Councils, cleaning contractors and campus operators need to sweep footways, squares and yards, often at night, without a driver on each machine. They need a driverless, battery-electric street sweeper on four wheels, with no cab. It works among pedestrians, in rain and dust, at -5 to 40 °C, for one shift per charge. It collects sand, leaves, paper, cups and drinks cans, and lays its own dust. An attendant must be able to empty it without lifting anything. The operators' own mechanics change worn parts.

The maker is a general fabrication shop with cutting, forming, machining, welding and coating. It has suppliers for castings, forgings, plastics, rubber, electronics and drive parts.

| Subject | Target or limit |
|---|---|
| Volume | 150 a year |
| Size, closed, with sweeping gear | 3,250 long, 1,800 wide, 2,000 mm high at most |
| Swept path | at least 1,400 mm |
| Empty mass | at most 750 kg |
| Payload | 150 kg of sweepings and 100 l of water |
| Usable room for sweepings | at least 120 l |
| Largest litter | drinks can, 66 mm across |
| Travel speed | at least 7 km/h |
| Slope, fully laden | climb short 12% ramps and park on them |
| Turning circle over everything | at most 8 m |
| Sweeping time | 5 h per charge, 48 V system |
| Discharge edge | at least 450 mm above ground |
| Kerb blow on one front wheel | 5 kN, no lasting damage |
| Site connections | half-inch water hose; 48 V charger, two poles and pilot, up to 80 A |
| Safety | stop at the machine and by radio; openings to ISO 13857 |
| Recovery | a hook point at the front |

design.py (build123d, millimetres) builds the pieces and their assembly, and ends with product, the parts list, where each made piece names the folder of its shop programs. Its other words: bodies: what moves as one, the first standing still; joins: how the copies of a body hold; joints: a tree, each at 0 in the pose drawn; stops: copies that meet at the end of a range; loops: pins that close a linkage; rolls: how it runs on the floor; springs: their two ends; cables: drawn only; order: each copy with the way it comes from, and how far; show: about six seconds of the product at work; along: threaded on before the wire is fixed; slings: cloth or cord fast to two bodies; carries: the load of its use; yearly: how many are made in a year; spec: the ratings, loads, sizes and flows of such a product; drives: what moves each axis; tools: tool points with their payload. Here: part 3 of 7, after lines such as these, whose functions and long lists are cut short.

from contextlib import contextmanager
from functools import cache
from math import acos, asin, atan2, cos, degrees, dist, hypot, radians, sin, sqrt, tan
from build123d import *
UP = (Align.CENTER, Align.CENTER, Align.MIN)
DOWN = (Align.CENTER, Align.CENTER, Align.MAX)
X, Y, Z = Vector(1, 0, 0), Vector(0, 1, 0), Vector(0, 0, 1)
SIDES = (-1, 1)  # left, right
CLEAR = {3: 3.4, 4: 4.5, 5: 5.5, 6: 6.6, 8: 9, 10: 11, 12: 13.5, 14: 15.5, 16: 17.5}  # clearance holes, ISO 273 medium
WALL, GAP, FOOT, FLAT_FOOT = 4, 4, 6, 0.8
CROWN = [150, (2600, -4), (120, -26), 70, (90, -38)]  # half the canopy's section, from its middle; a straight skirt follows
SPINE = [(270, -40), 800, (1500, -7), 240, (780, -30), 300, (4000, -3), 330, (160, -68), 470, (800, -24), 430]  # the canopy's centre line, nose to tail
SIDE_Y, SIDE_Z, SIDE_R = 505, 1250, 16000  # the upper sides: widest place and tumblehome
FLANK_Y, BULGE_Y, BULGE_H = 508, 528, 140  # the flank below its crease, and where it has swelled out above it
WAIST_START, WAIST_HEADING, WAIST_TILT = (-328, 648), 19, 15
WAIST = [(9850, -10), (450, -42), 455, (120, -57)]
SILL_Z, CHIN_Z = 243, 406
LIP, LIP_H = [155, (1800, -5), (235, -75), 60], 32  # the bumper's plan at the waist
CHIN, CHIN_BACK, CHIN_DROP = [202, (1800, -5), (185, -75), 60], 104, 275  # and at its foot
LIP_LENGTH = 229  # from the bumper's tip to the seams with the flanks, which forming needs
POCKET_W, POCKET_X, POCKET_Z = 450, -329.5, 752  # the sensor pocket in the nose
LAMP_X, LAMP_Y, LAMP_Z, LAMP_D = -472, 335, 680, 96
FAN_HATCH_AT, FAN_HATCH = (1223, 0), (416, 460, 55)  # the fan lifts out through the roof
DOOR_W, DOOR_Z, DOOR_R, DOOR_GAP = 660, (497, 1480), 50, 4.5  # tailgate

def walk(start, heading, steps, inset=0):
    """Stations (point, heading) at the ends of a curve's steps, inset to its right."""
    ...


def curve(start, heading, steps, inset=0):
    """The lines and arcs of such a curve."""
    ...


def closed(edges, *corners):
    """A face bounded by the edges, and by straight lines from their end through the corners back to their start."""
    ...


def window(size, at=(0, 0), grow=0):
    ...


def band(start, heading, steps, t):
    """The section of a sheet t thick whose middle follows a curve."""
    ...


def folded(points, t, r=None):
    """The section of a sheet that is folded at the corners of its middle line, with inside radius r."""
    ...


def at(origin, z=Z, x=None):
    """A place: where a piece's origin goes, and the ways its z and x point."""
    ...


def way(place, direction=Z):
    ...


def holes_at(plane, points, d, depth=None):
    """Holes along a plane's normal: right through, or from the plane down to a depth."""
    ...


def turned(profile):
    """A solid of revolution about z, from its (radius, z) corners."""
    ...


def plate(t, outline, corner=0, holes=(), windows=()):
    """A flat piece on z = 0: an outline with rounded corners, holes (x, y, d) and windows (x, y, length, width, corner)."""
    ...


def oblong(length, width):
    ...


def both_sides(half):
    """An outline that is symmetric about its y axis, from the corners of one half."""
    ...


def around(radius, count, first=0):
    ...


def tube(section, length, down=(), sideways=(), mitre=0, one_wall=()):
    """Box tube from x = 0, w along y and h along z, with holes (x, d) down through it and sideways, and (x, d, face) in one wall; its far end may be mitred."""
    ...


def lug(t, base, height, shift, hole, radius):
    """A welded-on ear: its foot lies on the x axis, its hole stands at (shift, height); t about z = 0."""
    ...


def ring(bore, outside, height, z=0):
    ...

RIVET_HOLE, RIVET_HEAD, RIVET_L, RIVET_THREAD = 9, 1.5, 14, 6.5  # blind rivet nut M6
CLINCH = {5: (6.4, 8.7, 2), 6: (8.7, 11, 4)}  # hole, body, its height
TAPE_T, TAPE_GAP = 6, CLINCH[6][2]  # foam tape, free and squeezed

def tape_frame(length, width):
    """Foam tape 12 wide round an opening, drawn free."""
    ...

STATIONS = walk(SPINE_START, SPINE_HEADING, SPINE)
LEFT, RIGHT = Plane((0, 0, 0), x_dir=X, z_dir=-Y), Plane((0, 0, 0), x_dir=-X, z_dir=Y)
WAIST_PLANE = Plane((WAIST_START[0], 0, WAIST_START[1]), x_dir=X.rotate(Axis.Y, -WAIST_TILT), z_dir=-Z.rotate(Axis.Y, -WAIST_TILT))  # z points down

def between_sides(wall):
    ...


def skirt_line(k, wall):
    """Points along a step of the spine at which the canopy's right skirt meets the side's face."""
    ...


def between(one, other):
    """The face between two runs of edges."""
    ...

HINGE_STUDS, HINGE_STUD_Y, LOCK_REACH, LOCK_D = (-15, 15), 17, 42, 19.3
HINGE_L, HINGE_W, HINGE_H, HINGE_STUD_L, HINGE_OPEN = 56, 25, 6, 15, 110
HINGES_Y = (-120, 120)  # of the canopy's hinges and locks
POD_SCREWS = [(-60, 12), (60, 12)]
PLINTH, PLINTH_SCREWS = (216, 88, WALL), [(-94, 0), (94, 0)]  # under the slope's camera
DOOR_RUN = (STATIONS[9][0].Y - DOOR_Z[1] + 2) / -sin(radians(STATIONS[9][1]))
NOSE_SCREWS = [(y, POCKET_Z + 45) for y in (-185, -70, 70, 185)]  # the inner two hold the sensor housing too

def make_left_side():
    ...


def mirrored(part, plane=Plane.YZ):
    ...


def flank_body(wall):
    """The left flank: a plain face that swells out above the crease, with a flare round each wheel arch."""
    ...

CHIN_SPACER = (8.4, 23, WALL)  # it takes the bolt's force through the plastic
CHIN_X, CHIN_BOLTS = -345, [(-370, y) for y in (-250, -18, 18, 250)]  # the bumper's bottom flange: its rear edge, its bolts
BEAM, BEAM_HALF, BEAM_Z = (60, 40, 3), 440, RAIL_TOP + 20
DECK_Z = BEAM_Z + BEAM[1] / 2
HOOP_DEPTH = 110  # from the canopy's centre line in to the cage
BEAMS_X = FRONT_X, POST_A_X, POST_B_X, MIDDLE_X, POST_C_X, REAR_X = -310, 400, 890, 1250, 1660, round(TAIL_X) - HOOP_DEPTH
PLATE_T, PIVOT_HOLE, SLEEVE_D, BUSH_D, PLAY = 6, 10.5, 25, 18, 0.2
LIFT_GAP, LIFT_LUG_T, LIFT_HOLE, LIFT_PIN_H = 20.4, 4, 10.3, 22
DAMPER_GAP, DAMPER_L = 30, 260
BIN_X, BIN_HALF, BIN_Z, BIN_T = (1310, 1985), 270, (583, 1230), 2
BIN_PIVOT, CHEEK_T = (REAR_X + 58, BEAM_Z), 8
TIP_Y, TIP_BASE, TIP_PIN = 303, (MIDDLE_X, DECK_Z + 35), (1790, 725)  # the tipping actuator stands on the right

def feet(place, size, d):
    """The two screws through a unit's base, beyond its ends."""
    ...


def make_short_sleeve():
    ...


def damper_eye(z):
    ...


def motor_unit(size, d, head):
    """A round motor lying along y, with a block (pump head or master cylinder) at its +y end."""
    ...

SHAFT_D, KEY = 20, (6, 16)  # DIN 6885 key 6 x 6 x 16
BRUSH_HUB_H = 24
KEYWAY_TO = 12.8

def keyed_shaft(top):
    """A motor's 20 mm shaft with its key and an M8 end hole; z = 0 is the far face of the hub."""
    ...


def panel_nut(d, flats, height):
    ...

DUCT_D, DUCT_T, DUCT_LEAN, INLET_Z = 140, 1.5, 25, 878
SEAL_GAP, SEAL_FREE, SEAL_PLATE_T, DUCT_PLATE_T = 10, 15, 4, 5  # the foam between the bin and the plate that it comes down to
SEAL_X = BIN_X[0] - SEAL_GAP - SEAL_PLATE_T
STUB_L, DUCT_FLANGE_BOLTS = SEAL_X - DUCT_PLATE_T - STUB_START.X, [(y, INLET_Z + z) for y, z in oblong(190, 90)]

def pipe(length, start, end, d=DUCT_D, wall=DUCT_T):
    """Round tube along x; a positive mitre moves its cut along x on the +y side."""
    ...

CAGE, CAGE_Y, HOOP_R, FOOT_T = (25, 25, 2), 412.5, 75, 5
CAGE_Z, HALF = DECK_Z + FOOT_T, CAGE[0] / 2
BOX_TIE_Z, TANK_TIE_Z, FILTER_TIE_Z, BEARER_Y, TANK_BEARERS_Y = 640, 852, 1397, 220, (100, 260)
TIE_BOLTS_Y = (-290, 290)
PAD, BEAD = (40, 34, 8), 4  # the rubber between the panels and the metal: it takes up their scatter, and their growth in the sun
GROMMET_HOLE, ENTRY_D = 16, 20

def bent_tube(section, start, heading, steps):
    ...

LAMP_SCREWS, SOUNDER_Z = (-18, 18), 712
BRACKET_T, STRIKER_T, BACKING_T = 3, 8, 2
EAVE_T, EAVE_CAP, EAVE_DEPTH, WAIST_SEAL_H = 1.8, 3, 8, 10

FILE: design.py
def eave_band(low, high):
    """In the side view: the strip between two heights over an upper side's top edge."""
    lines = [[Vector(p.X, p.Z) for p in skirt_line(k, WALL)] for k in range(len(SPINE) - 1)]
    edges = [[], []]
    for line, station, step in zip(lines, STATIONS, SPINE):
        turn = step[1] if isinstance(step, tuple) else 0
        for run, height in zip(edges, (low, high)):
            run.append(Edge.make_spline([p + Y.rotate(Axis.Z, station[1] + turn * k / 4) * height for k, p in enumerate(line)]))
    return between(edges[0][1:], edges[1][1:])


@cache
def make_left_eave_seal():
    """Its web is bonded between the canopy's skirt and the upper side, and holds the side's edge; its cap sheds the rain over that edge. Drawn free."""
    # the section is drawn square
    with BuildPart() as seal:
        extrude(eave_band(-EAVE_DEPTH, EAVE_CAP), amount=SIDE_Y + 10, dir=Z)
        add(LEFT.to_local_coords(between_sides(0)), mode=Mode.INTERSECT)
        add(LEFT.to_local_coords(between_sides(WALL + EAVE_T)), mode=Mode.SUBTRACT)
        add(make_left_side(), mode=Mode.SUBTRACT)
    return seal.part


def make_right_eave_seal():
    return mirrored(make_left_eave_seal())


@cache
def make_left_waist_seal():
    """It lies behind the flank's top edge and presses on the upper side; the rain runs off along it to both ends."""
    # its lip is drawn solid
    run = [*WAIST[:2], (WAIST[2] - 130)]
    with BuildPart() as seal:
        extrude(between(*[curve(WAIST_START, WAIST_HEADING, run, depth) for depth in (1, WAIST_SEAL_H)]), amount=BULGE_Y, dir=Z)
        add(LEFT.to_local_coords(flank_body(WALL)), mode=Mode.INTERSECT)
        add(LEFT.to_local_coords(between_sides(0.4)), mode=Mode.SUBTRACT)
    return seal.part


def make_right_waist_seal():
    return mirrored(make_left_waist_seal())


def make_hinge_backing():
    """It spreads the force of a hinge's two nuts over the panel."""
    return plate(BACKING_T, oblong(50, 18), 3, [(x, 0, CLEAR[5]) for x in HINGE_STUDS])


def make_canopy_bow():
    """Its pad is bonded under the canopy's flat middle; it is bolted to both hoops."""
    t, leg = BRACKET_T, CAGE_Y + HALF + RIVET_HEAD
    top = -WALL - BEAD - t / 2
    with BuildPart() as bow:
        extrude(Plane.XZ * folded(both_sides([(-CROWN[0] + 5, top), (-leg - t / 2, -66), (-leg - t / 2, -HOOP_DEPTH - 14)][::-1]), t, 4), amount=20, both=True)
        add(holes_at(Plane.YZ, [(0, -HOOP_DEPTH)], CLEAR[6]), mode=Mode.SUBTRACT)
    return bow.part


def make_striker():
    return plate(STRIKER_T, [(LOCK_REACH + x + 8, y) for x, y in oblong(42, 50)], 4)


# The tailgate's skin only clads a welded frame, which takes the gas springs' force straight to the hinges and the lock.
RIB, RIB_Y = (20, 20, 2), 293  # ribs and struts leave room for the bin between them
RIB_TOP, RIB_FOOT_Z, STRAP_PLATE_T = 34, 635, 3  # from the hinges down to the frame; its foot stands above the bin's chute
RIB_SKIN = CROWN[1][0] - sqrt((CROWN[1][0] - WALL) ** 2 - (RIB_Y - CROWN[0]) ** 2)  # how deep the tailgate's inner face lies there


def rib_line(depth):
    """Down the tailgate, so deep under its centre line: (start, heading, steps)."""
    return *walk(*STATIONS[9], [DOOR_RUN + RIB_TOP], depth)[-1], [SPINE[9] - DOOR_RUN - RIB_TOP, (SPINE[10][0] - depth, SPINE[10][1]), STATIONS[11][0].Y - RIB_FOOT_Z]


RIB_DEPTH = RIB_SKIN + BEAD + RIB[1] / 2
*RIB_START, RIB_RUN = rib_line(RIB_DEPTH)
# Shut, the gas springs lie almost in line with the hinges, and leave the frame, the lock and its plastic sill all but unloaded.
RIB_PIN_BEND, STRUT_DROP, STRUT_DEPTH = 19, 155, 46  # their pins: round the rib's bend; down the tailgate from its hinges, and under its centre line
RIB_PIN = walk(*RIB_START, [RIB_RUN[0], (RIB_RUN[1][0], -RIB_PIN_BEND)])[-1][0]
STRUT_Y, STRUT_FOOT = RIB_Y + RIB[0] / 2 + 4 + PLAY, walk(*STATIONS[9], [DOOR_RUN + STRUT_DROP], STRUT_DEPTH)[-1][0]
STRUT_OUT, STRUT_STROKE, STRUT_TUBE = 585, 250, 312
STRUT_L = (RIB_PIN - STRUT_FOOT).length
STRUT_RUN = STRUT_OUT - STRUT_L  # it opens the tailgate by 72 degrees


def make_tailgate_rib():
    with BuildPart() as rib:
        add(bent_tube(RIB, *RIB_START, RIB_RUN))
        add(holes_at(Plane.XZ, [RIB_PIN], 10.2), mode=Mode.SUBTRACT)
    return rib.part


def make_tailgate_bar():
    return tube(RIB, 2 * RIB_Y - RIB[0], one_wall=[(40, 5, -Z)])


def door_strap(width, start, end, depth, holes):
    """An angle under the skin, whose outer face is z = 0: one leg runs along y from start, the other is turned in at end, where it lies on a tube."""
    t = STRAP_PLATE_T
    y = end - t / 2 * (1 if end > start else -1)
    with BuildPart() as strap:
        extrude(Plane.YZ * folded([(start, -WALL - t / 2), (y, -WALL - t / 2), (y, -depth)], t), amount=width / 2, both=True)
        for x, y, d in holes:
            add(holes_at(Plane.XY, [(x, y)], d), mode=Mode.SUBTRACT)
    return strap.part


def make_hinge_strap():
    """In a hinge's frame: from the studs of its door leaf to the frame's top bar."""
    return door_strap(56, -8, -RIB_TOP, RIB_DEPTH + 6, [(x, -HINGE_STUD_Y, CLEAR[5]) for x in HINGE_STUDS])


def make_lock_strap():
    """The lock is the origin, and y runs up to the frame's bottom bar."""
    return door_strap(100, -17, RIB_FOOT_Z - DOOR_Z[0] - LOCK_REACH, RIB_DEPTH + 6, [(0, 0, LOCK_D + 0.5)])


HINGE_TIE = RIB_TOP + HALF  # from the hinges up to a tie of the cage


def make_hinge_carrier():
    """It stands on that tie, and takes the studs of both fixed leaves."""
    return door_strap(2 * CROWN[0] - 10, 8, RIB_TOP, HOOP_DEPTH + 8, [(x + y, HINGE_STUD_Y, CLEAR[5]) for x in HINGE_STUDS for y in HINGES_Y])


def make_rib_pad():
    with BuildPart() as pad:
        extrude(Plane.XZ * band(*rib_line(RIB_SKIN + BEAD / 2), BEAD), amount=7, both=True)
    return pad.part


def make_strut_lug():
    """It hangs from the tie that carries the hinges."""
    return lug(LIFT_LUG_T, 19, RIB_TOP + STRUT_DROP, HOOP_DEPTH - STRUT_DEPTH, LIFT_HOLE, 11)


def make_strut_tube():
    """Gas spring, drawn shut: its eye is the origin."""
    with BuildPart() as body:
        add(turned([(0, 8), (6, 8), (6, 20), (9, 24), (9, STRUT_TUBE), (4.05, STRUT_TUBE), (4.05, STRUT_STROKE + 40), (7.5, STRUT_STROKE + 40), (7.5, 30), (0, 30)]))
        Cylinder(10, LIFT_GAP - 2 * PLAY, rotation=(90, 0, 0))
        add(holes_at(Plane.XZ, [(0, 0)], 10.1), mode=Mode.SUBTRACT)
    return body.part


def make_strut_rod():
    piston = STRUT_STROKE + 40 - STRUT_RUN
    with BuildPart() as rod:
        add(turned([(0, piston - 10), (7.45, piston - 10), (7.45, piston), (3.95, piston), (3.95, STRUT_L - 8), (0, STRUT_L - 8)]))
        with Locations(at((0, 0, STRUT_L), Y)):
            Cylinder(9, 8)
        add(holes_at(Plane.XZ, [(0, STRUT_L)], 10.1), mode=Mode.SUBTRACT)
    return rod.part


# ================================================================ Fittings on the skin


def leaf_plate(s):
    with BuildPart() as leaf:
        add(plate(3, [(x, s * (HINGE_W + HINGE_H) / 2 + y) for x, y in oblong(HINGE_L, HINGE_W - HINGE_H)], 0))
        with Locations(*[(x, s * HINGE_STUD_Y, 0) for x in HINGE_STUDS]):
            Cylinder(2.5, HINGE_STUD_L, align=DOWN)
    return leaf.part


def make_hinge_frame_leaf():
    with BuildPart() as leaf:
        add(leaf_plate(1))
        for x in (-21, 21):
            with Locations((x, 4, 0)):
                Box(14, 8, 5, align=UP)
            with Locations(at((x, 0, HINGE_H), X)):
                Cylinder(5.5, 14)
        with Locations(at((0, 0, HINGE_H), X)):
            Cylinder(2.5, 30)
    return leaf.part


def make_hinge_door_leaf():
    with BuildPart() as leaf:
        add(leaf_plate(-1))
        with Locations((0, -4, 0)):
            Box(27.6, 8, 5, align=UP)
        with Locations(at((0, 0, HINGE_H), X)):
            Cylinder(5.5, 27.6)
        with Locations(Pos(0, 0, HINGE_H) * Rot(HINGE_OPEN, 0, 0) * Pos(0, 5.5, -1.5)):
            Box(20, 6, 3)  # it lands on the other leaf when the door is open
        add(holes_at(Plane.YZ, [(0, HINGE_H)], 5.04), mode=Mode.SUBTRACT)
    return leaf.part


def make_lock_barrel():
    return turned([(6.55, 2.5), (10, 2.5), (11.5, 1), (11.5, 0), (9.5, 0), (9.5, -12), (6.55, -12)])


def make_latch_barrel():
    """The front hatch's locks have a square escutcheon and a wing."""
    with BuildPart() as barrel:
        add(make_lock_barrel())
        add(plate(2.5, oblong(46, 46), 5, [(0, 0, 13.1)]))
    return barrel.part


def make_lock_plug():
    with BuildPart() as plug:
        add(turned([(0, 2.5), (6.5, 2.5), (6.5, -12.1), (0, -12.1)]))
        with Locations((0, 0, 2.5)):
            Box(1.6, 8, 10, align=DOWN, mode=Mode.SUBTRACT)
        with Locations((0, 0, -12.1)):
            Box(7, 7, 2.5, align=DOWN)
        add(holes_at(Plane.XY.offset(-5), [(0, 0)], 5, 10), mode=Mode.SUBTRACT)
    return plug.part


def make_latch_plug():
    with BuildPart() as plug:
        add(make_lock_plug())
        with BuildSketch(Plane.XY.offset(2.7)):
            RectangleRounded(42, 16, 4)
        extrude(amount=13)
        fillet(plug.edges().group_by(Axis.Z)[-1], 3)
        add(ring(9, 13, 1, 2))
        with Locations((0, 0, 16)):
            Box(8, 1.6, 8, align=DOWN, mode=Mode.SUBTRACT)  # for the key
    return plug.part


def lock_cam(reach):
    """A ramp round its tongue draws the door in against its seal."""
    with BuildPart() as cam:
        with BuildSketch(Plane.XY.offset(-14.6)):
            SlotCenterPoint((reach / 2, 0), (reach, 0), 18)
        extrude(amount=0.2)
        extrude(cam.faces().sort_by(Axis.Z)[-1], amount=2.2, taper=68)
        add(ring(7, 18, 2.5, -14.6))
        Box(7, 7, 40, mode=Mode.SUBTRACT)
    return cam.part


def make_lock_cam():
    return lock_cam(LOCK_REACH)


def make_short_lock_cam():
    return lock_cam(20)


def make_lock_nut():
    return panel_nut(19, 23, 4)


# ---- Sensor housings: mouldings of one wall, open at z = 0. A frustum is its base, its top, its height and the top's shift along y.
SHELL, CARRIER_T = 3, 3
LIDAR, LIDAR_FOOT, LIDAR_BOLTS = (100, 44, 48), 4, [(-62, 0), (62, 0)]  # it looks along z
HOOD_SHAPE = ((174, 64), (128, 58), 50, 0)
POD_SHAPE, POD_EDGE = ((236, 176), (220, 166), 80, 0), 5
CAMERA_SHAPE, CAMERA_D, CAMERA_L = ((156, 64), (76, 28), 31, 6), 20, 13


def frustum(shape, wall=0, edge=0):
    """Its outer body, or the hollow behind a wall; its top edge is chamfered by edge, or else rounded."""
    (length, width), (top_length, top_width), height, shift = shape
    inset = lambda narrowing, z: narrowing * z / height + wall * hypot(1, narrowing / height)
    with BuildPart() as body:
        for z in (0, height - wall):
            x, front, back = (inset(n, z) for n in ((length - top_length) / 2, (width - top_width) / 2 + shift, (width - top_width) / 2 - shift))
            with BuildSketch(Plane.XY.offset(z)):
                with Locations((0, (front - back) / 2)):
                    RectangleRounded(length - 2 * x, width - front - back, 8 - wall)
        loft()
        if edge:
            chamfer(body.edges().group_by(Axis.Z)[-1], edge - 0.6 * wall)
        else:
            fillet(body.edges().group_by(Axis.Z)[-1], SHELL + 1 - wall)
    return body.part


def slant(shape, z, facing):
    """A place on a frustum's side or front, with z out and x level."""
    (length, width), (top_length, top_width), height, shift = shape
    foot, head = (length / 2, top_length / 2) if facing.X else (width / 2, top_width / 2 - shift)
    return at(facing * (foot + (head - foot) * z / height) + Z * z, facing * height + Z * (foot - head), Z.cross(facing))


def moulding(body, holes=()):
    """A shell between body(0) and body(SHELL); its holes (place, d) are drilled afterwards."""
    with BuildPart() as part:
        add(body(0))
        add(body(SHELL), mode=Mode.SUBTRACT)
        for place, d in holes:
            with Locations(place):
                Cylinder(d / 2, 3 * SHELL, mode=Mode.SUBTRACT)
    return part.part


def lidar_holes(place):
    return [(place, 16), *[(place * Pos(x, y), CLEAR[5]) for x, y in LIDAR_BOLTS]]


def carrier(screws, reach, width, holes):
    """A channel on z = 0 whose flanges lie inside a shell's sides, and take clinch nuts for the screws there."""
    inside = screws[0] * Pos(0, 0, -SHELL - CARRIER_T / 2)
    up = way(inside, Y)
    corner, tip = (inside.position + up * ((z - inside.position.Z) / up.Z) for z in (CARRIER_T / 2, reach))
    with BuildPart() as channel:
        extrude(Plane.XZ * folded(both_sides([(tip.X, tip.Z), (corner.X, corner.Z)]), CARRIER_T), amount=width / 2, both=True)
        for x, y, d in holes:
            add(holes_at(Plane.XY, [(x, y)], d), mode=Mode.SUBTRACT)
        with Locations(*screws):
            Cylinder(CLINCH[5][0] / 2, 20, mode=Mode.SUBTRACT)
    return channel.part


def make_lidar():
    with BuildPart() as lidar:
        for length, height in ((LIDAR[0], LIDAR[2]), (2 * LIDAR_BOLTS[1][0] + 16, LIDAR_FOOT)):
            with BuildSketch():
                RectangleRounded(length, LIDAR[1], 4)
            extrude(amount=height)
        with BuildSketch(Plane.XY.offset(LIDAR[2])):
            with Locations((12, 0)):
                RectangleRounded(62, 32, 4)
            with Locations((-34, 0)):
                Circle(10)
        extrude(amount=-1.5, mode=Mode.SUBTRACT)
        add(holes_at(Plane.XY, LIDAR_BOLTS, CLEAR[5]), mode=Mode.SUBTRACT)
    return lidar.part


def hood_body(wall):
    return frustum(HOOD_SHAPE, wall)


def make_lidar_hood():
    with BuildPart() as hood:
        add(moulding(hood_body))
        with BuildSketch(Plane.XY.offset(HOOD_SHAPE[2] - SHELL)):
            RectangleRounded(LIDAR[0] + 1.4, LIDAR[1] + 1.4, 4)
        extrude(amount=SHELL, taper=3, mode=Mode.SUBTRACT)
    return hood.part


NOSE_BOX_AT = at((POCKET_X, 0, POCKET_Z + 45), -X, -Y)  # z points forward, y up
NOSE_BOX_HALF, NOSE_BOX_DRAFT, NOSE_BOX_DEPTH = 115, 2, 96
NOSE_BOX = [(-44.5, 0), (-42.5, NOSE_BOX_DEPTH - 10), (17, NOSE_BOX_DEPTH), (93, NOSE_BOX_DEPTH), (105, -50), (-44.5, -50)]  # side view: y, z
NOSE_BOX_RIM = [(-90, 10), (-39, 10), (-29, 0), (47, 0), (83, -40), (150, -40)]  # it follows the pocket, and runs back over the slope
NOSE_LIDAR = Pos(0, 53, NOSE_BOX_DEPTH)
NOSE_BOX_SIDES = [at((s * NOSE_BOX_HALF, 0, 0), (X * s).rotate(Axis.Y, -s * NOSE_BOX_DRAFT), Y * s) for s in (1, -1)]
NOSE_BOX_SCREWS = [side * Pos(x, 40) for side in NOSE_BOX_SIDES for x in (-15, 15)]


def behind_nose_box():
    with BuildPart() as room:
        with BuildSketch(Plane.YZ):
            Polygon(*NOSE_BOX_RIM, (150, -90), (-90, -90), align=None)
        extrude(amount=160, both=True)
    return room.part


def nose_box_body(wall):
    with BuildPart() as body:
        with BuildSketch(Plane.YZ):
            Polygon(*NOSE_BOX, align=None)
            if wall:
                offset(amount=-wall, kind=Kind.INTERSECTION)
        extrude(amount=2 * NOSE_BOX_HALF, both=True)
        for side in NOSE_BOX_SIDES:
            split(bisect_by=Plane(side).offset(-wall), keep=Keep.BOTTOM)
        chamfer(body.edges().filter_by(lambda e: abs(e.center().X) > 100 and (e.center().Z > 70 or e.center().Y > 90)), 5 - 0.6 * wall)
        add(behind_nose_box(), mode=Mode.SUBTRACT)
    return body.part


def make_nose_housing():
    return moulding(nose_box_body, [*lidar_holes(NOSE_LIDAR), *[(place, CLEAR[5]) for place in NOSE_BOX_SCREWS]])


def make_nose_carrier():
    return carrier(NOSE_BOX_SCREWS, 52, 54, [(0, 0, 25), *[(y, 0, CLEAR[6]) for y, _ in NOSE_SCREWS[1:3]]])


POD_LIDAR = slant(POD_SHAPE, 37, -Y)
POD_SIDE_SCREWS = [slant(POD_SHAPE, 24, X * s) * Pos(x, 0) for s in (1, -1) for x in (-50, 50)]


def pod_body(wall):
    return frustum(POD_SHAPE, wall, POD_EDGE)


def make_roof_pod():
    return moulding(pod_body, [*lidar_holes(POD_LIDAR), *[(place, CLEAR[5]) for place in POD_SIDE_SCREWS]])


def make_pod_carrier():
    """It is the pod's floor; rain drains past its ends."""
    return carrier(POD_SIDE_SCREWS, 36, 154, [(0, 14, 30), *[(x, y, CLEAR[6]) for x, y in POD_SCREWS]])


CAMERA_IN = slant(CAMERA_SHAPE, 17, -Y)


def camera_body(wall):
    return frustum(CAMERA_SHAPE, wall)


def make_camera_housing():
    return moulding(camera_body, [(CAMERA_IN, CAMERA_D)])


def make_camera_plinth():
    return plate(PLINTH[2], oblong(*PLINTH[:2]), 8, [(0, 14, 16), *[(x, y, CLEAR[5]) for x, y in PLINTH_SCREWS]])


def make_camera():
    r = CAMERA_D / 2 - 0.1
    return turned([(0, -CAMERA_L), (r, -CAMERA_L), (r, 0), (r + 2, 0), (r + 2, 4), (7, 4), (0, 6)])


LAMP_REACH = POCKET_X + WALL - LAMP_X
BEZEL, BEZEL_START, BEZEL_ROLL = (72, 0, 36, LAMP_D + 4, 2), 80, 20  # length, mitres, diameter, wall; from the lamp's foot; its mitre is turned outward


def make_lamp_body():
    """Its foot lies on z = 0, on the nose plate."""
    r, top = LAMP_D / 2 - 0.05, LAMP_REACH
    with BuildPart() as body:
        add(turned([(5, 0), (26, 0), (26, 60), (r, 70), (r, top - 8), (r - 4, top - 8), (r - 4, 76), (5, 76)]))
        add(holes_at(Plane.XY.offset(14), [(x, 0) for x in LAMP_SCREWS], 5, 14), mode=Mode.SUBTRACT)
    return body.part


def make_lamp_bezel():
    """It lines the hole in the nose, whose slope its mitre follows."""
    return pipe(*BEZEL)


def make_lamp_ring():
    with BuildPart() as lamp:
        add(ring(LAMP_D - 26, LAMP_D - 0.4, 8, LAMP_REACH - 8))
        fillet(lamp.edges().group_by(Axis.Z)[-1], 4)
    return lamp.part


def make_lamp_lens():
    r, top = LAMP_D / 2 - 13, LAMP_REACH
    with BuildPart() as lens:
        with BuildSketch(Plane.XZ):
            add(closed([Edge.make_tangent_arc((0, top - 1), X, (r, top - 6))], (r, top - 10), (0, top - 10)))
        revolve(axis=Axis.Z)
    return lens.part


def lens(length, width, height):
    with BuildPart() as lamp:
        with BuildSketch():
            SlotOverall(length, width)
        extrude(amount=height)
        fillet(lamp.edges().group_by(Axis.Z)[-1], 0.6 * height)
    return lamp.part


def make_strip_lamp():
    return lens(250, 24, 7)


def make_side_marker():
    return lens(68, 28, 11)


def make_tail_lamp():
    return lens(110, 50, 12)


def make_sonar():
    return turned([(0, 2), (11, 2), (12, 0), (9.5, 0), (9.5, -24), (0, -24)])


def make_stop_button():
    """22 mm mushroom button with two opening contacts."""
    return turned([(0, 32), (14, 31), (20, 26), (20, 20), (10, 18), (10, 8), (15, 8), (15, 0), (11, 0), (11, -46), (0, -46)])


def make_switch_nut():
    return panel_nut(22, 28, 6)


def make_antenna():
    return turned([(0, 0), (55, 0), (55, 24), (51, 28), (0, 30)])


def make_sounder():
    """Its face bears on z = 0."""
    return turned([(0, 22), (16, 22), (16, 26), (21, 26), (21, 0), (11, 0), (11, -22), (0, -22)])


def make_fill_coupling():
    """For a half-inch hose's quick connector; its flange bears on z = 0."""
    return turned([(4.5, 26), (7, 26), (8, 24), (8, 14), (6.5, 14), (6.5, 11), (10, 11), (10, 4), (16, 4), (16, 0), (11, 0), (11, -16), (6.5, -16), (6.5, -40), (4.5, -40)])


def make_door_sensor():
    return plate(13, oblong(50, 20), 3)


def make_contact_edge():
    """A hollow rubber bead with a switching strip inside."""
    with BuildPart() as edge:
        with BuildSketch(Plane.YZ):
            add(closed([Edge.make_three_point_arc((13, 12), (0, 25), (-13, 12))], (-13, 0), (13, 0)))
            with Locations((0, 13)):
                Circle(9, mode=Mode.SUBTRACT)
        extrude(amount=420, both=True)
    return edge.part


TOW_X, TOW_HALF, TOW_T, TOW_H, TOW_CHEEK_T, TOW_R = -515, 30, 8, 92, 4, 12
TOW_SEAM = TOW_X + 26  # a brake can't fold so deep a channel, so its cheeks are welded on and dressed flush


def rake_x(z):
    """Just ahead of the bumper's raked face, at a height."""
    top, foot = (WAIST_PLANE.from_local_coords((back - LIP_LENGTH - 1, 0, drop)) for back, drop in ((0, LIP_H), (CHIN_BACK, CHIN_DROP)))
    return top.X + (foot.X - top.X) * (z - top.Z) / (foot.Z - top.Z)


def make_chin_spacer():
    return ring(*CHIN_SPACER)

def make_tow_bracket():
    """A bar under the bumper, with an eye for a tow hook."""
    outline = [((TOW_X, CHIN_X)[x > 0], y) for x, y in oblong(1, 2 * TOW_HALF)]
    return plate(TOW_T, outline, TOW_R, [(-470, 0, 30), *[(x, y, CLEAR[8]) for x, y in CHIN_BOLTS[1:3]]])


TOW_FOOT, TOW_RAKE = rake_x(CHIN_Z), TOW_H / (rake_x(CHIN_Z) - rake_x(CHIN_Z + TOW_H))


def make_tow_nose():
    """It stands ahead of the eye; its top corners follow the bumper's rake."""
    t = TOW_CHEEK_T
    x, y = TOW_X + t / 2, TOW_HALF - t / 2
    with BuildPart() as nose:
        extrude(Plane.XY.offset(CHIN_Z) * folded([(TOW_SEAM, -y), (x, -y), (x, y), (TOW_SEAM, y)], t, TOW_R - t), amount=TOW_H, dir=Z)
        split(bisect_by=Plane((TOW_FOOT, 0, CHIN_Z), z_dir=(TOW_RAKE, 0, 1)), keep=Keep.BOTTOM)
    return nose.part


def make_tow_cheek():
    """Drawn in the side view."""
    return plate(TOW_CHEEK_T, [(TOW_SEAM, CHIN_Z), (TOW_FOOT, CHIN_Z), (TOW_SEAM, CHIN_Z + TOW_RAKE * (TOW_FOOT - TOW_SEAM))])


# ================================================================ Bin, filter and fan
# The duct blows into a riser, which leads the load up under the screen's blank middle and throws it to the back. The air slows, and leaves upward through screen and filter, and forward through a port to the fan.
# The bin holds 160 l up to the screen and 135 l up to the riser's lip, where a level sensor ends the run, so that nothing falls back down the duct.
# It tips out through the open tailgate. The dump door is unlocked once the chute's lip stands outside the tail, and swings free.

BROW = [(BIN_X[0], 1080), (1470, BIN_Z[1] - BIN_T)]  # the front's top corner is cut off, to pass under the cage
BIN_INLET, PORT_Z, PORT = DUCT_D + 10, 1025, (400, 70, 10)
BIN_DECK = [(BIN_X[0] + BIN_T, 975), (1385, 975), (1445, 1086), (BIN_X[1], 1086)]  # it parts the clean air from the dirty
DECK_TOP, SCREEN_Z = BIN_DECK[-1][1] + BIN_T / 2, 1054
BIN_BEARERS_X, BEARER_Z, REST = (POST_C_X, 1935), BIN_Z[0] - BEAM[1] / 2, (50, 50, 34)
BIN_FRAME_T, DUMP_T, DUMP_Z, DUMP_RIM = 5, 3, (BIN_Z[0] + BIN_T, 1040), 16  # the opening's sill and top; how far frame and door reach past it
DUMP_X, DUMP_HALF = BIN_X[1] + BIN_FRAME_T + TAPE_GAP, BIN_HALF - BIN_T + DUMP_RIM
DUMP_FOOT, DUMP_TOP, DUMP_BAR = DUMP_Z[0] - DUMP_RIM + 2, DUMP_Z[1] + DUMP_RIM, (20, 20, 2)
RISER_HALF, RISER_SLOPE, RISER_Z = 90, 35, (INLET_Z - BIN_INLET / 2 - 5, BIN_DECK[0][1] - BIN_T)  # its foot and its lip
CHUTE_HALF, CHUTE_SLOPE, CHUTE_Z, CHUTE_L, CHUTE_H = DUMP_HALF + 9, 8, DUMP_FOOT - 14, 110, 46  # it rises a little, and holds what drips while the bin is level
TIP_CLEAR, DUMP_LOCK_Z = 120, 660  # the stroke that brings the chute's lip out past the tail
DUMP_LOCKS = [at((DUMP_X + DUMP_T, s * (DUMP_HALF + 17), DUMP_LOCK_Z), X, Y * -s) for s in SIDES]  # on both sides, out of the dirt and in reach
KNUCKLE_R, DUMP_OPEN = 8, 70
DUMP_HINGES = [at((BIN_X[1] + BIN_FRAME_T + KNUCKLE_R, y, DUMP_TOP + KNUCKLE_R), -Y, X) for y in (-190, 190)]
FILTER_X, FILTER, FILTER_RIM = 1730, (400, 400, 70), 20
FILTER_WINDOW = FILTER[0] - 2 * FILTER_RIM + 10
SERVICE, SERVICE_SCREWS = (410, 500, 4), [(x, y) for x in (-228, 228) for y in (-190, 0, 190)]  # the filter lifts out through the bin's top
BUFFER_D, BUFFER_H, BUFFER_PLATE, BUFFER_STUD, BUFFERS = 20, 20, 2, 18, [(x, s * 228) for x in (-150, 150) for s in SIDES]
SHAKER, SHAKER_T, SHAKER_H = ((0, 0), (56, 110, 56), 6), 3, TAPE_GAP + FILTER[2]
SHAKER_ENTRY, LEVEL_SENSOR = (at((BIN_X[0], 248, z), -X) for z in (PORT_Z, 945))
TIP_STROKE, TIP_L, TIP_EYE, TIP_PIN_D, TIP_THREAD = 300, dist(TIP_BASE, TIP_PIN), 24, 20, 22
TIP_COLLAR = TIP_Y - TIP_EYE / 2 - PLAY - BIN_HALF - CHEEK_T
TIP_END = TIP_COLLAR + TIP_EYE + 2 * PLAY
TIPPING_PIN = [(0, 0.5 - CHEEK_T), (9.95, 0.5 - CHEEK_T), (9.95, 0), (16, 0), (16, TIP_COLLAR), (9.975, TIP_COLLAR), (9.975, TIP_END - 0.5), (9.5, TIP_END), (0, TIP_END)]
AIR_BOX_X, AIR_BOX_HALF, AIR_BOX_Z, AIR_BOX_T = 1085, 225, (975, FILTER_TIE_Z + HALF + RIVET_HEAD), 3
DECK_BOLTS = [(x, y) for x in (POST_B_X, POST_C_X) for y in TIE_BOLTS_Y]
FAN_X, FAN_Z, FAN_EYE, SCROLL_H, IMPELLER_D, BLADE = FAN_HATCH_AT[0] - 28, AIR_BOX_Z[1] + AIR_BOX_T, 206, 100, 340, (100, 66, 2)
SCROLL = ((420, -345), 180, [396, (321, -90), 6, (279, -90), 6, (237, -90), 6, (195, -50)])  # from the outlet's outer edge round to the tongue: its gap to the wheel grows from 33 there to 175
SCROLL_T, DIFFUSER_ANGLE, DECK_HALF = 2, 12, 372
INLET_RING, WHEEL_BACK = (91, 12, 32), BRUSH_HUB_H - 3  # its throat's radius, its bell's, its height; the wheel's back plate, above the hub's face
FAN_BOLTS, FAN_MOTOR_BOLTS = around(186, 4), around(56, 4, 45)
BLADES, BLADE_R, BLADE_LEAN = 8, 132, -50  # they lean back; seen from above the impeller turns anticlockwise, as the scroll widens


def tip_angle(length):
    """Between the tipping actuator's two pins, as seen from the bin's pivot."""
    a, b = dist(TIP_PIN, BIN_PIVOT), dist(TIP_BASE, BIN_PIVOT)
    return degrees(acos((a**2 + b**2 - length**2) / (2 * a * b)))


BIN_TIP = tip_angle(TIP_L + TIP_STROKE) - tip_angle(TIP_L)


def make_bin_shell():
    """Floor, front and brow; its last flange lies under the top."""
    t, inside = BIN_T, BIN_HALF - BIN_T
    line = [(BIN_X[1], BIN_Z[0] + t / 2), (BIN_X[0] + t / 2, BIN_Z[0] + t / 2)]
    lean = tan(atan2(BROW[1][1] - BROW[0][1], BROW[1][0] - BROW[0][0]) / 2)
    line += [(BROW[0][0] + t / 2, BROW[0][1] - t / 2 * (1 - lean) / (1 + lean)), (BROW[1][0] + t / 2 * lean, BROW[1][1] - t / 2), (BROW[1][0] + 22, BROW[1][1] - t / 2)]
    with BuildPart() as shell:
        extrude(Plane.XZ * folded(line, t, 3), amount=inside, both=True)
        with BuildSketch(Plane.YZ.offset(BIN_X[0])):
            add(window(PORT, (0, PORT_Z)))
            with Locations((0, INLET_Z)):
                Circle(BIN_INLET / 2)
        extrude(amount=t, mode=Mode.SUBTRACT)
        add(holes_at(Plane(SHAKER_ENTRY).offset(t), [(0, 0)], ENTRY_D, 3 * t), mode=Mode.SUBTRACT)
        add(holes_at(Plane(LEVEL_SENSOR).offset(t), [(0, 0)], 22.5, 3 * t), mode=Mode.SUBTRACT)
    return shell.part


def make_bin_side():
    return plate(BIN_T, [(BIN_X[0], BIN_Z[0]), (BIN_X[1], BIN_Z[0]), (BIN_X[1], BROW[1][1]), *BROW[::-1]], 3)


def make_bin_top():
    outline = [((BROW[1][0] + 2, BIN_X[1])[x > 0], y) for x, y in oblong(1, 2 * BIN_HALF)]
    return plate(BIN_T, outline, 1, [(FILTER_X + x, y, CLINCH[6][0]) for x, y in SERVICE_SCREWS], [(FILTER_X, 0, *SERVICE)])


def make_bin_deck():
    with BuildPart() as deck:
        extrude(Plane.XZ * folded(BIN_DECK, BIN_T, 3), amount=BIN_HALF - BIN_T, both=True)
        extrude(window((FILTER_WINDOW, FILTER_WINDOW, 4), (FILTER_X, 0)), amount=BIN_Z[1], mode=Mode.SUBTRACT)
        add(holes_at(Plane.XY, [(FILTER_X + x, y) for x, y in BUFFERS], CLINCH[6][0]), mode=Mode.SUBTRACT)
    return deck.part


def make_filter_guard():
    """The screen: it keeps leaves and paper from the filter, and they drop off it when the fan stops. Its middle is blank, and takes the riser's jet."""
    (a, low), (b, high) = BIN_DECK[1:3]
    front = a + ((SCREEN_Z + BIN_T - low) * (b - a) + BIN_T / 2 * hypot(b - a, high - low)) / (high - low)
    slots = [((front + BIN_X[1]) / 2 + 20 * i, 174 * j, 12, 164, 3) for i in range(-13, 14) for j in SIDES]
    return plate(BIN_T, [((front, BIN_X[1])[x > 0], y) for x, y in oblong(1, 2 * (BIN_HALF - BIN_T))], 1, windows=slots)


def make_bin_frame():
    """The bin's back, with the opening that the dump door shuts."""
    half = [(CHUTE_HALF + 3, CHUTE_Z - 4), (CHUTE_HALF + 3, CHUTE_Z + CHUTE_H + 6), (DUMP_HALF, CHUTE_Z + CHUTE_H + 18), (DUMP_HALF, DUMP_TOP + 10), (BIN_HALF, DUMP_TOP + 40), (BIN_HALF, BIN_Z[1])]
    return plate(BIN_FRAME_T, both_sides(half), 3, windows=[(0, sum(DUMP_Z) / 2, 2 * (BIN_HALF - BIN_T), DUMP_Z[1] - DUMP_Z[0], 3)])


def spout(half, length, slope, *rim):
    """A channel along x on z = 0 that is set on a slope against an upright wall; rim: the corners of its sides, from the far end back."""
    t, y, bend = BIN_T, half - BIN_T / 2, 2 * BIN_T
    height = max(z for _, z in rim)
    with BuildPart() as channel:
        extrude(Plane.YZ * folded(both_sides([(-y, height), (-y, t / 2)]), t), amount=length, dir=X)
        with BuildSketch(Plane.XZ):
            Polygon((0, 0), (length, 0), (length, bend), *rim, ((height - bend) * tan(radians(slope)), height), (0, bend), align=None)
        extrude(amount=half, both=True, mode=Mode.INTERSECT)
    return channel.part


def spout_place(x, z, slope):
    """Against a wall at x, with its floor's underside starting at z."""
    return Pos(x + 2 * BIN_T * sin(radians(slope)), 0, z) * Rot(0, -slope, 0)


def make_inlet_riser():
    """Its sides end level with its lip."""
    rise, angle = RISER_Z[1] - RISER_Z[0] - 2 * BIN_T * cos(radians(RISER_SLOPE)), radians(RISER_SLOPE)
    height = 2 * BIN_T + rise * cos(angle) - 6
    return spout(RISER_HALF, rise / sin(angle), RISER_SLOPE, (rise * sin(angle) + 6 / tan(angle), height))


def make_dump_chute():
    return spout(CHUTE_HALF, CHUTE_L, CHUTE_SLOPE, (CHUTE_L, CHUTE_H - 10), (CHUTE_L - 10, CHUTE_H))


def make_level_sensor():
    """It looks along the bin, just under the riser's lip; its collar bears on z = 0."""
    return turned([(0, 16), (10, 16), (10, 4), (14, 4), (14, 0), (11, 0), (11, -18), (0, -18)])


def make_bin_bearer():
    return tube(BEAM, 2 * BIN_HALF, one_wall=[(BIN_HALF, 5, -Z)])


def make_bin_rest():
    """Drawn free."""
    return plate(REST[2], oblong(*REST[:2]), 4)


def cheek(crest, holes=()):
    """It lies on the bin's side, shuts the bearers' ends, and reaches under the dump door to the pivot."""
    (x, z), front, foot = BIN_PIVOT, BIN_BEARERS_X[0] - 36, BEARER_Z - 25
    boss = [(x - 24, DECK_Z + 5), (x - 24, z - 10), (x - 10, z - 25), (x + 14, z - 23), (x + 26, z - 8), (x + 26, z + 30), (x - 30, CHUTE_Z - 8)]
    outline = [(front, foot), (1850, foot), (REAR_X - 40, DECK_Z + 5), *boss, (BIN_X[1] - 2, CHUTE_Z - 8), (BIN_X[1] - 2, BIN_Z[0] + 30), *crest, (front, BIN_Z[0] + 30)]
    return plate(CHEEK_T, outline, 4, [(x, z, SLEEVE_D), *holes])


def make_bin_cheek():
    return cheek([])


def make_tipping_cheek():
    x, z = TIP_PIN
    return cheek([(x + 25, z + 28), (x - 25, z + 28)], [(x, z, TIP_PIN_D)])


def make_bin_sleeve():
    return make_short_sleeve()


def make_tipping_pin():
    """Its collar bears on z = 0; its end is tapped M8."""
    with BuildPart() as pin:
        add(turned(TIPPING_PIN))
        add(holes_at(Plane.XY, [(0, 0)], 6.8) + holes_at(Plane.XY.offset(TIP_END), [(0, 0)], 8, TIP_THREAD), mode=Mode.SUBTRACT)
    return pin.part


def make_tipping_housing():
    """Screw actuator: the rear pin is the y axis, the rod points along z, the motor lies on the -x side."""
    with BuildPart() as housing:
        add(damper_eye(0))
        with Locations((0, 0, 11)):
            Box(22, DAMPER_GAP - 2 * PLAY, 20, align=UP)
        with BuildSketch(Plane.XY.offset(30)):
            with Locations((-33, 0)):
                RectangleRounded(118, 56, 20)
        extrude(amount=60)
        with Locations((0, 0, 90)):
            Cylinder(20, TIP_L - 150, align=UP)
            with Locations((-62, 0, 0)):
                Cylinder(28, 140, align=UP)
        add(holes_at(Plane.XY.offset(TIP_L), [(0, 0)], 28.1, TIP_L - 100), mode=Mode.SUBTRACT)
    return housing.part


def make_tipping_rod():
    """In the housing's frame."""
    with BuildPart() as rod:
        with Locations((0, 0, 100)):
            Cylinder(14, TIP_L - 130, align=UP)
        with Locations((0, 0, TIP_L)):
            Box(24, TIP_EYE, 31, align=DOWN)
            Cylinder(19, TIP_EYE, rotation=(90, 0, 0))
        add(holes_at(Plane.XZ, [(0, TIP_L)], TIP_PIN_D + 0.05), mode=Mode.SUBTRACT)
    return rod.part


def make_dump_door():
    """Its sides are turned out to stiffen it, and below them two ears take the locks."""
    t, x, y, z = DUMP_T, DUMP_X + DUMP_T / 2, DUMP_HALF + 3, DUMP_LOCK_Z
    flat, ear = y - 1.5 * t, DUMP_HALF + 34
    with BuildPart() as door:
        extrude(Plane.XY.offset(z + 40) * folded([(x + 24, -y), (x, -y), (x, y), (x + 24, y)], t), amount=DUMP_TOP - z - 40, dir=Z)
        with BuildSketch(Plane.YZ.offset(DUMP_X)):
            Polygon(*both_sides([(DUMP_HALF, DUMP_FOOT), (DUMP_HALF, z - 36), (ear, z - 14), (ear, z + 14), (flat, z + 32), (flat, z + 40)]), align=None)
        extrude(amount=t, dir=X)
        add([holes_at(Plane(lock), [(0, 0)], LOCK_D)[0] for lock in DUMP_LOCKS], mode=Mode.SUBTRACT)
    return door.part


def make_dump_bar():
    """It keeps the door's foot straight on its seal."""
    return tube(DUMP_BAR, 2 * BIN_HALF)


def make_dump_seal():
    return tape_frame(2 * (BIN_HALF - BIN_T) + 2, DUMP_Z[1] - DUMP_Z[0] + 2)


def make_dump_hinge_fork():
    """Weld-on hinge: its pin is the z axis, and its two outer knuckles stand on the frame toward -x."""
    with BuildPart() as fork:
        with Locations((0, 0, -30), (0, 0, 30)):
            Cylinder(KNUCKLE_R - 0.5, 20)
            Box(KNUCKLE_R, 10, 20, align=(Align.MAX, Align.CENTER, Align.CENTER))
        Cylinder(4, 40)
    return fork.part


def make_dump_hinge_eye():
    """It stands on the door's top edge, toward -y."""
    with BuildPart() as eye:
        Cylinder(KNUCKLE_R - 0.5, 39.6)
        Box(8, KNUCKLE_R, 39.6, align=(Align.CENTER, Align.MAX, Align.CENTER))
        with Locations(Rot(0, 0, -DUMP_OPEN) * Pos(3 - KNUCKLE_R, 12, 0)):
            Box(6, 20, 30)  # it lands on the frame when the door is wide open
        add(holes_at(Plane.XY, [(0, 0)], 8.1), mode=Mode.SUBTRACT)
    return eye.part


def make_filter():
    """A pleated panel in its frame, whose rim drops into the deck's window."""
    # the pleats are drawn coarse and solid
    clear = FILTER[0] - 2 * FILTER_RIM
    with BuildPart() as panel_filter:
        add(plate(FILTER[2], oblong(*FILTER[:2]), 6))
        extrude(window((FILTER_WINDOW - 3, FILTER_WINDOW - 3, 4)), amount=-10)
        extrude(window((clear, clear, 2)), amount=FILTER[2], both=True, mode=Mode.SUBTRACT)
        half, pleats = clear / 2 + 2, 18
        zigzag = [(half * (2 * k / pleats - 1), 2 + 52 * (k % 2)) for k in range(pleats + 1)]
        with BuildSketch(Plane.XZ):
            Polygon(*zigzag, *[(x, z + 4) for x, z in zigzag[::-1]], align=None)
        extrude(amount=half, both=True)
    return panel_filter.part


def make_filter_seal():
    return tape_frame(FILTER_WINDOW + 4, FILTER_WINDOW + 4)


def make_shaker_frame():
    """It presses the filter on its foam, and stands on four rubber buffers: filter and frame shake as one."""
    t, y = SHAKER_T, FILTER[1] / 2 + 5
    half = [(-BUFFERS[1][1] - 16, BUFFER_H + t / 2), (-y, BUFFER_H + t / 2), (-y, SHAKER_H + t / 2)]
    with BuildPart() as frame:
        extrude(Plane.YZ * folded(both_sides(half), t), amount=FILTER[0] / 2 - 2, both=True)
        extrude([window((146, 360, 15), (s * 107, 0)).face() for s in SIDES], amount=2 * SHAKER_H, mode=Mode.SUBTRACT)
        add(holes_at(Plane.XY, BUFFERS + feet(*SHAKER), CLEAR[6]), mode=Mode.SUBTRACT)
    return frame.part


def make_buffer_foot():
    return turned([(0, BUFFER_PLATE), (9.7, BUFFER_PLATE), (9.7, 0), (3, 0), (3, -BUFFER_STUD), (0, -BUFFER_STUD)])


def make_buffer_rubber():
    r, top = BUFFER_D / 2, BUFFER_H - BUFFER_PLATE
    return turned([(0, BUFFER_PLATE), (r, BUFFER_PLATE), (r, top), (4.7, top), (4.7, top - 5), (0, top - 5)])


def make_buffer_head():
    top = BUFFER_H - BUFFER_PLATE
    return turned([(0, top - 5), (4.7, top - 5), (4.7, top), (9.7, top), (9.7, BUFFER_H), (3, BUFFER_H), (3, BUFFER_H - 6), (0, BUFFER_H - 6)])


def make_shaker_motor():
    return motor_unit(*SHAKER[1:], 30)


def make_star_knob():
    with BuildPart() as knob:
        Cylinder(3, 8, align=DOWN)
        Cylinder(7, 14, align=UP)
        with BuildSketch(Plane.XY.offset(12)):
            Circle(16)
            with PolarLocations(19, 6):
                Circle(6, mode=Mode.SUBTRACT)
        extrude(amount=10)
    return knob.part


def lipped_lid(t, length, width, drop, screws):
    """A lid on z = 0 whose two edges along x are turned down; width is the room between them."""
    y = (width + t) / 2
    with BuildPart() as lid:
        extrude(Plane.YZ * folded(both_sides([(-y, -drop), (-y, t / 2)]), t), amount=length / 2, both=True)
        add(holes_at(Plane.XY, screws, CLEAR[6]), mode=Mode.SUBTRACT)
    return lid.part


def make_filter_door():
    return lipped_lid(BIN_T, SERVICE[0] + 70, 2 * BIN_HALF + 4, 24, SERVICE_SCREWS)


def make_door_seal():
    return tape_frame(SERVICE[0] + 2, SERVICE[1] + 2)


def grommet(bore, hole, flange, t=3):
    """Rubber, for a hole in a sheet that lies on z = 0."""
    r = hole / 2
    return turned([(bore / 2, -2), (r + flange, -2), (r + flange, 0), (r, 0), (r, t), (r + 1.5, t), (r + 1.5, t + 2), (bore / 2, t + 2)])


def make_grommet():
    return grommet(7.2, GROMMET_HOLE, 3)


def make_fan_deck():
    """It spans two of the cage's ties; its edges are turned up."""
    t, y = AIR_BOX_T, DECK_HALF
    with BuildPart() as deck:
        extrude(Plane.YZ.offset(POST_B_X - 16) * folded(both_sides([(-y, 30), (-y, t / 2)]), t), amount=POST_C_X - POST_B_X + 32, dir=X)
        add(holes_at(Plane.XY, [(FAN_X, 0)], FAN_EYE) + holes_at(Plane.XY, DECK_BOLTS, CLEAR[6]), mode=Mode.SUBTRACT)
    return deck.part


def make_air_box():
    """Its front and sides: it leads the clean air from the bin's port up to the fan."""
    t, x, y = AIR_BOX_T, AIR_BOX_X + AIR_BOX_T / 2, AIR_BOX_HALF - AIR_BOX_T / 2
    with BuildPart() as box:
        extrude(folded([(SEAL_X, -y), (x, -y), (x, y), (SEAL_X, y)], t), amount=AIR_BOX_Z[1] - AIR_BOX_Z[0], dir=Z)
    return box.part


def make_air_box_floor():
    return plate(AIR_BOX_T, [((AIR_BOX_X - 5, SEAL_X)[x > 0], y) for x, y in oblong(1, 2 * AIR_BOX_HALF + 10)], 1)


def make_seal_plate():
    """The air box's back. It reaches down to the duct, so that both seals lie in one plane."""
    half = [(115, INLET_Z - 95), (AIR_BOX_HALF + 6, AIR_BOX_Z[0] - 20), (AIR_BOX_HALF + 6, AIR_BOX_Z[1])]
    return plate(SEAL_PLATE_T, both_sides(half), 2, [(0, INLET_Z, DUCT_D), *[(y, z, CLINCH[6][0]) for y, z in DUCT_FLANGE_BOLTS]], [(0, PORT_Z, *PORT)])


def make_inlet_seal():
    """Foam, drawn free."""
    return ring(BIN_INLET + 4, BIN_INLET + 34, SEAL_FREE)


def make_port_seal():
    """Foam, drawn free."""
    return plate(SEAL_FREE, oblong(PORT[0] + 34, PORT[1] + 34), PORT[2] + 10, windows=[(0, 0, PORT[0] + 4, PORT[1] + 4, PORT[2])])


def make_fan_scroll():
    with BuildPart() as scroll:
        extrude(band(*SCROLL, SCROLL_T), amount=SCROLL_H, dir=Z)
    return scroll.part


TONGUE = walk(*SCROLL, -SCROLL_T / 2)[-1][0]
DIFFUSER_L = (SCROLL[0][0] - TONGUE.X) / cos(radians(DIFFUSER_ANGLE))
OUTLET = Vector(SCROLL[0]), TONGUE + X.rotate(Axis.Z, DIFFUSER_ANGLE) * DIFFUSER_L  # between the scroll's end and the diffuser's


def make_diffuser_wall():
    """From the tongue it widens the outlet."""
    return plate(SCROLL_T, [(0, 0), (DIFFUSER_L, 0), (DIFFUSER_L, SCROLL_H), (0, SCROLL_H)])


def make_inlet_ring():
    """A bell that leads the air into the wheel's shroud; its flange lies on z = 0."""
    throat, bell, height = INLET_RING
    with BuildPart() as inlet:
        with BuildSketch(Plane.XZ):
            add(band((throat + bell + 16, 0.75), 180, [16, (bell - 0.75, -90), height - bell], 1.5))
        revolve(axis=Axis.Z)
    return inlet.part


def make_scroll_top():
    with BuildPart() as top:
        with BuildSketch():
            add(closed(curve(*SCROLL, -8)[:-2], OUTLET[1] + Y * 5))
        extrude(amount=PLATE_T, dir=Z)
        add(holes_at(Plane.XY, [(0, 0)], IMPELLER_D + 8), mode=Mode.SUBTRACT)
        add(holes_at(Plane.XY, FAN_BOLTS, 6), mode=Mode.SUBTRACT)
    return top.part


def make_outlet_guard():
    """Its slots are 18 wide, for which ISO 13857 asks 120 to the blades; they stand 250 away."""
    length, pitch = (OUTLET[1] - OUTLET[0]).length - 5, 21
    count = int((length - 4) / pitch)
    return plate(2, oblong(length, SCROLL_H), windows=[(pitch * (k - (count - 1) / 2), 0, 18, SCROLL_H - 7, 2) for k in range(count)])


def disc(d, t, holes):
    with BuildPart() as part:
        Cylinder(d / 2, t, align=UP)
        for x, y, size in holes:
            add(holes_at(Plane.XY, [(x, y)], size), mode=Mode.SUBTRACT)
    return part.part


def make_fan_flange():
    return disc(396, PLATE_T, [(0, 0, 40), *[(x, y, CLEAR[6]) for x, y in FAN_BOLTS + FAN_MOTOR_BOLTS]])


def make_impeller():
    """Balanced on its own keyed bore; z = 0 is the hub's lower face."""
    r, foot = IMPELLER_D / 2, WHEEL_BACK - BLADE[1]
    with BuildPart() as impeller:
        add(turned([(10, 0), (22, 0), (26, 14), (40, WHEEL_BACK), (r, WHEEL_BACK), (r, BRUSH_HUB_H), (10, BRUSH_HUB_H)]))
        with BuildSketch(Plane.XY.offset(foot)):
            with PolarLocations(BLADE_R, BLADES):
                Rectangle(BLADE[0], BLADE[2], rotation=BLADE_LEAN)
        extrude(amount=BLADE[1])
        add(ring(2 * INLET_RING[0] + 8, IMPELLER_D, 2, foot - 2))
        Box(KEYWAY_TO, KEY[0], BRUSH_HUB_H, align=(Align.MIN, Align.CENTER, Align.MIN), mode=Mode.SUBTRACT)
    return impeller.part


FAN_MOTOR_L = 135


def make_fan_motor():
    """Its face is z = 0, the shaft points down."""
    with BuildPart() as motor:
        Cylinder(66, FAN_MOTOR_L, align=UP)
        fillet(motor.edges().sort_by(Axis.Z)[-1], 10)
        Cylinder(19.9, 3, align=DOWN)
        add(holes_at(Plane.XY.offset(14), FAN_MOTOR_BOLTS, 6, 14), mode=Mode.SUBTRACT)
        add(holes_at(Plane.XY.offset(70), [(0, 0)], 25.1, 80), mode=Mode.SUBTRACT)
    return motor.part


def make_fan_motor_shaft():
    return keyed_shaft(108)


# ================================================================ Water tank, filled through a coupling in the right flank

TANK, TANK_R, TANK_WALL, TANK_AT = (430, 776, 335), 40, 5, ((POST_A_X + POST_B_X) / 2, 0, TANK_TIE_Z + HALF)
FILLER_X, FILLER_D, FILLER_H, FILLER_BORE, OUTLET_BORE = -130, 80, 30, 56, 20
TANK_OUTLET, STRAP_T, STRAP_W, TANK_RAIL_Z = (155, 180), 1.5, 30, 1040
TANK_GAP, TANK_PAD = CAGE_Y - HALF - TANK[1] / 2, (200, 20, 17)  # the moulding may be 1 % off either way; foam pads fill the gap all round it
CAP_TAILS, CAP_PROBE = [(-9, 0), (8, 14)], (13, -10)  # filling hose and overflow
OUTLET_ARM, OUTLET_DROP = 55, 60  # the outlet's tail hangs behind the battery
STRAINER_D, STRAINER_L, STRAINER_TAILS = 40, 62, [(-7, 0), (11, 0)]  # from the tank, and to the pump


def tank_body(wall=0):
    with BuildPart() as body:
        with Locations((0, 0, TANK[2] / 2)):
            Box(*[size - 2 * wall for size in TANK])
        fillet(body.edges(), TANK_R - wall)
        with Locations((FILLER_X, 0, TANK[2] - 10)):
            Cylinder(FILLER_D / 2 - wall, FILLER_H + 10 - wall, align=UP)
        top, root = [e for e in body.edges().filter_by(GeomType.CIRCLE).sort_by(Axis.Z)[::-1] if e.is_closed]
        fillet(root, 8 + wall)
        fillet(body.edges().sort_by(Axis.Z)[-1], 10 - wall)
    return body.part


def make_water_tank():
    with BuildPart() as tank:
        add(tank_body())
        add(tank_body(TANK_WALL), mode=Mode.SUBTRACT)
        add(holes_at(Plane.XY.offset(TANK[2] + FILLER_H), [(FILLER_X, 0)], FILLER_BORE, 10), mode=Mode.SUBTRACT)
        add(holes_at(Plane.XY.offset(10), [TANK_OUTLET], OUTLET_BORE, 10), mode=Mode.SUBTRACT)
    return tank.part


def make_filler_cap():
    """It snaps into the neck. Its float valve shuts off the filling hose, its second tail is vent and overflow, and its probe reads the level."""
    with BuildPart() as cap:
        add(turned([(0, 14), (42, 14), (44, 10), (44, 0), (27.9, 0), (27.9, -5.5), (28.6, -6), (26.5, -12), (25, -12), (25, 10), (0, 10)]))
        for (x, y), r, depth in ((CAP_TAILS[0], 13, 110), (CAP_PROBE, 4, TANK[2] + 20)):
            with Locations((x, y, 10)):
                Cylinder(r, depth, align=DOWN)
        with Locations(*[(x, y, 14) for x, y in CAP_TAILS]):
            Cylinder(6.5, 20, align=UP)
        add(holes_at(Plane.XY, CAP_TAILS[1:], 9), mode=Mode.SUBTRACT)
    return cap.part


def make_tank_outlet():
    """It is spin-welded under the tank's floor, so that no joint lies over the battery; its tail takes 13 mm hose."""
    with BuildPart() as outlet:
        add(turned([(0, -22), (10, -22), (10, -4), (17, -3), (17, 0), (0, 0)]))
        with Locations(at((0, 0, -13), X)):
            Cylinder(8.5, OUTLET_ARM, align=UP)
        with Locations((OUTLET_ARM, 0, -4)):
            Cylinder(9, 26, align=DOWN)
            Cylinder(7, OUTLET_DROP - 4, align=DOWN)
        add(holes_at(Plane.XY, [(0, 0)], 15, 19), mode=Mode.SUBTRACT)
        add(holes_at(Plane(at((OUTLET_ARM, 0, -13), X)), [(0, 0)], 11, OUTLET_ARM), mode=Mode.SUBTRACT)
        add(holes_at(Plane.XY.offset(-7), [(OUTLET_ARM, 0)], 10.5, OUTLET_DROP), mode=Mode.SUBTRACT)
    return outlet.part
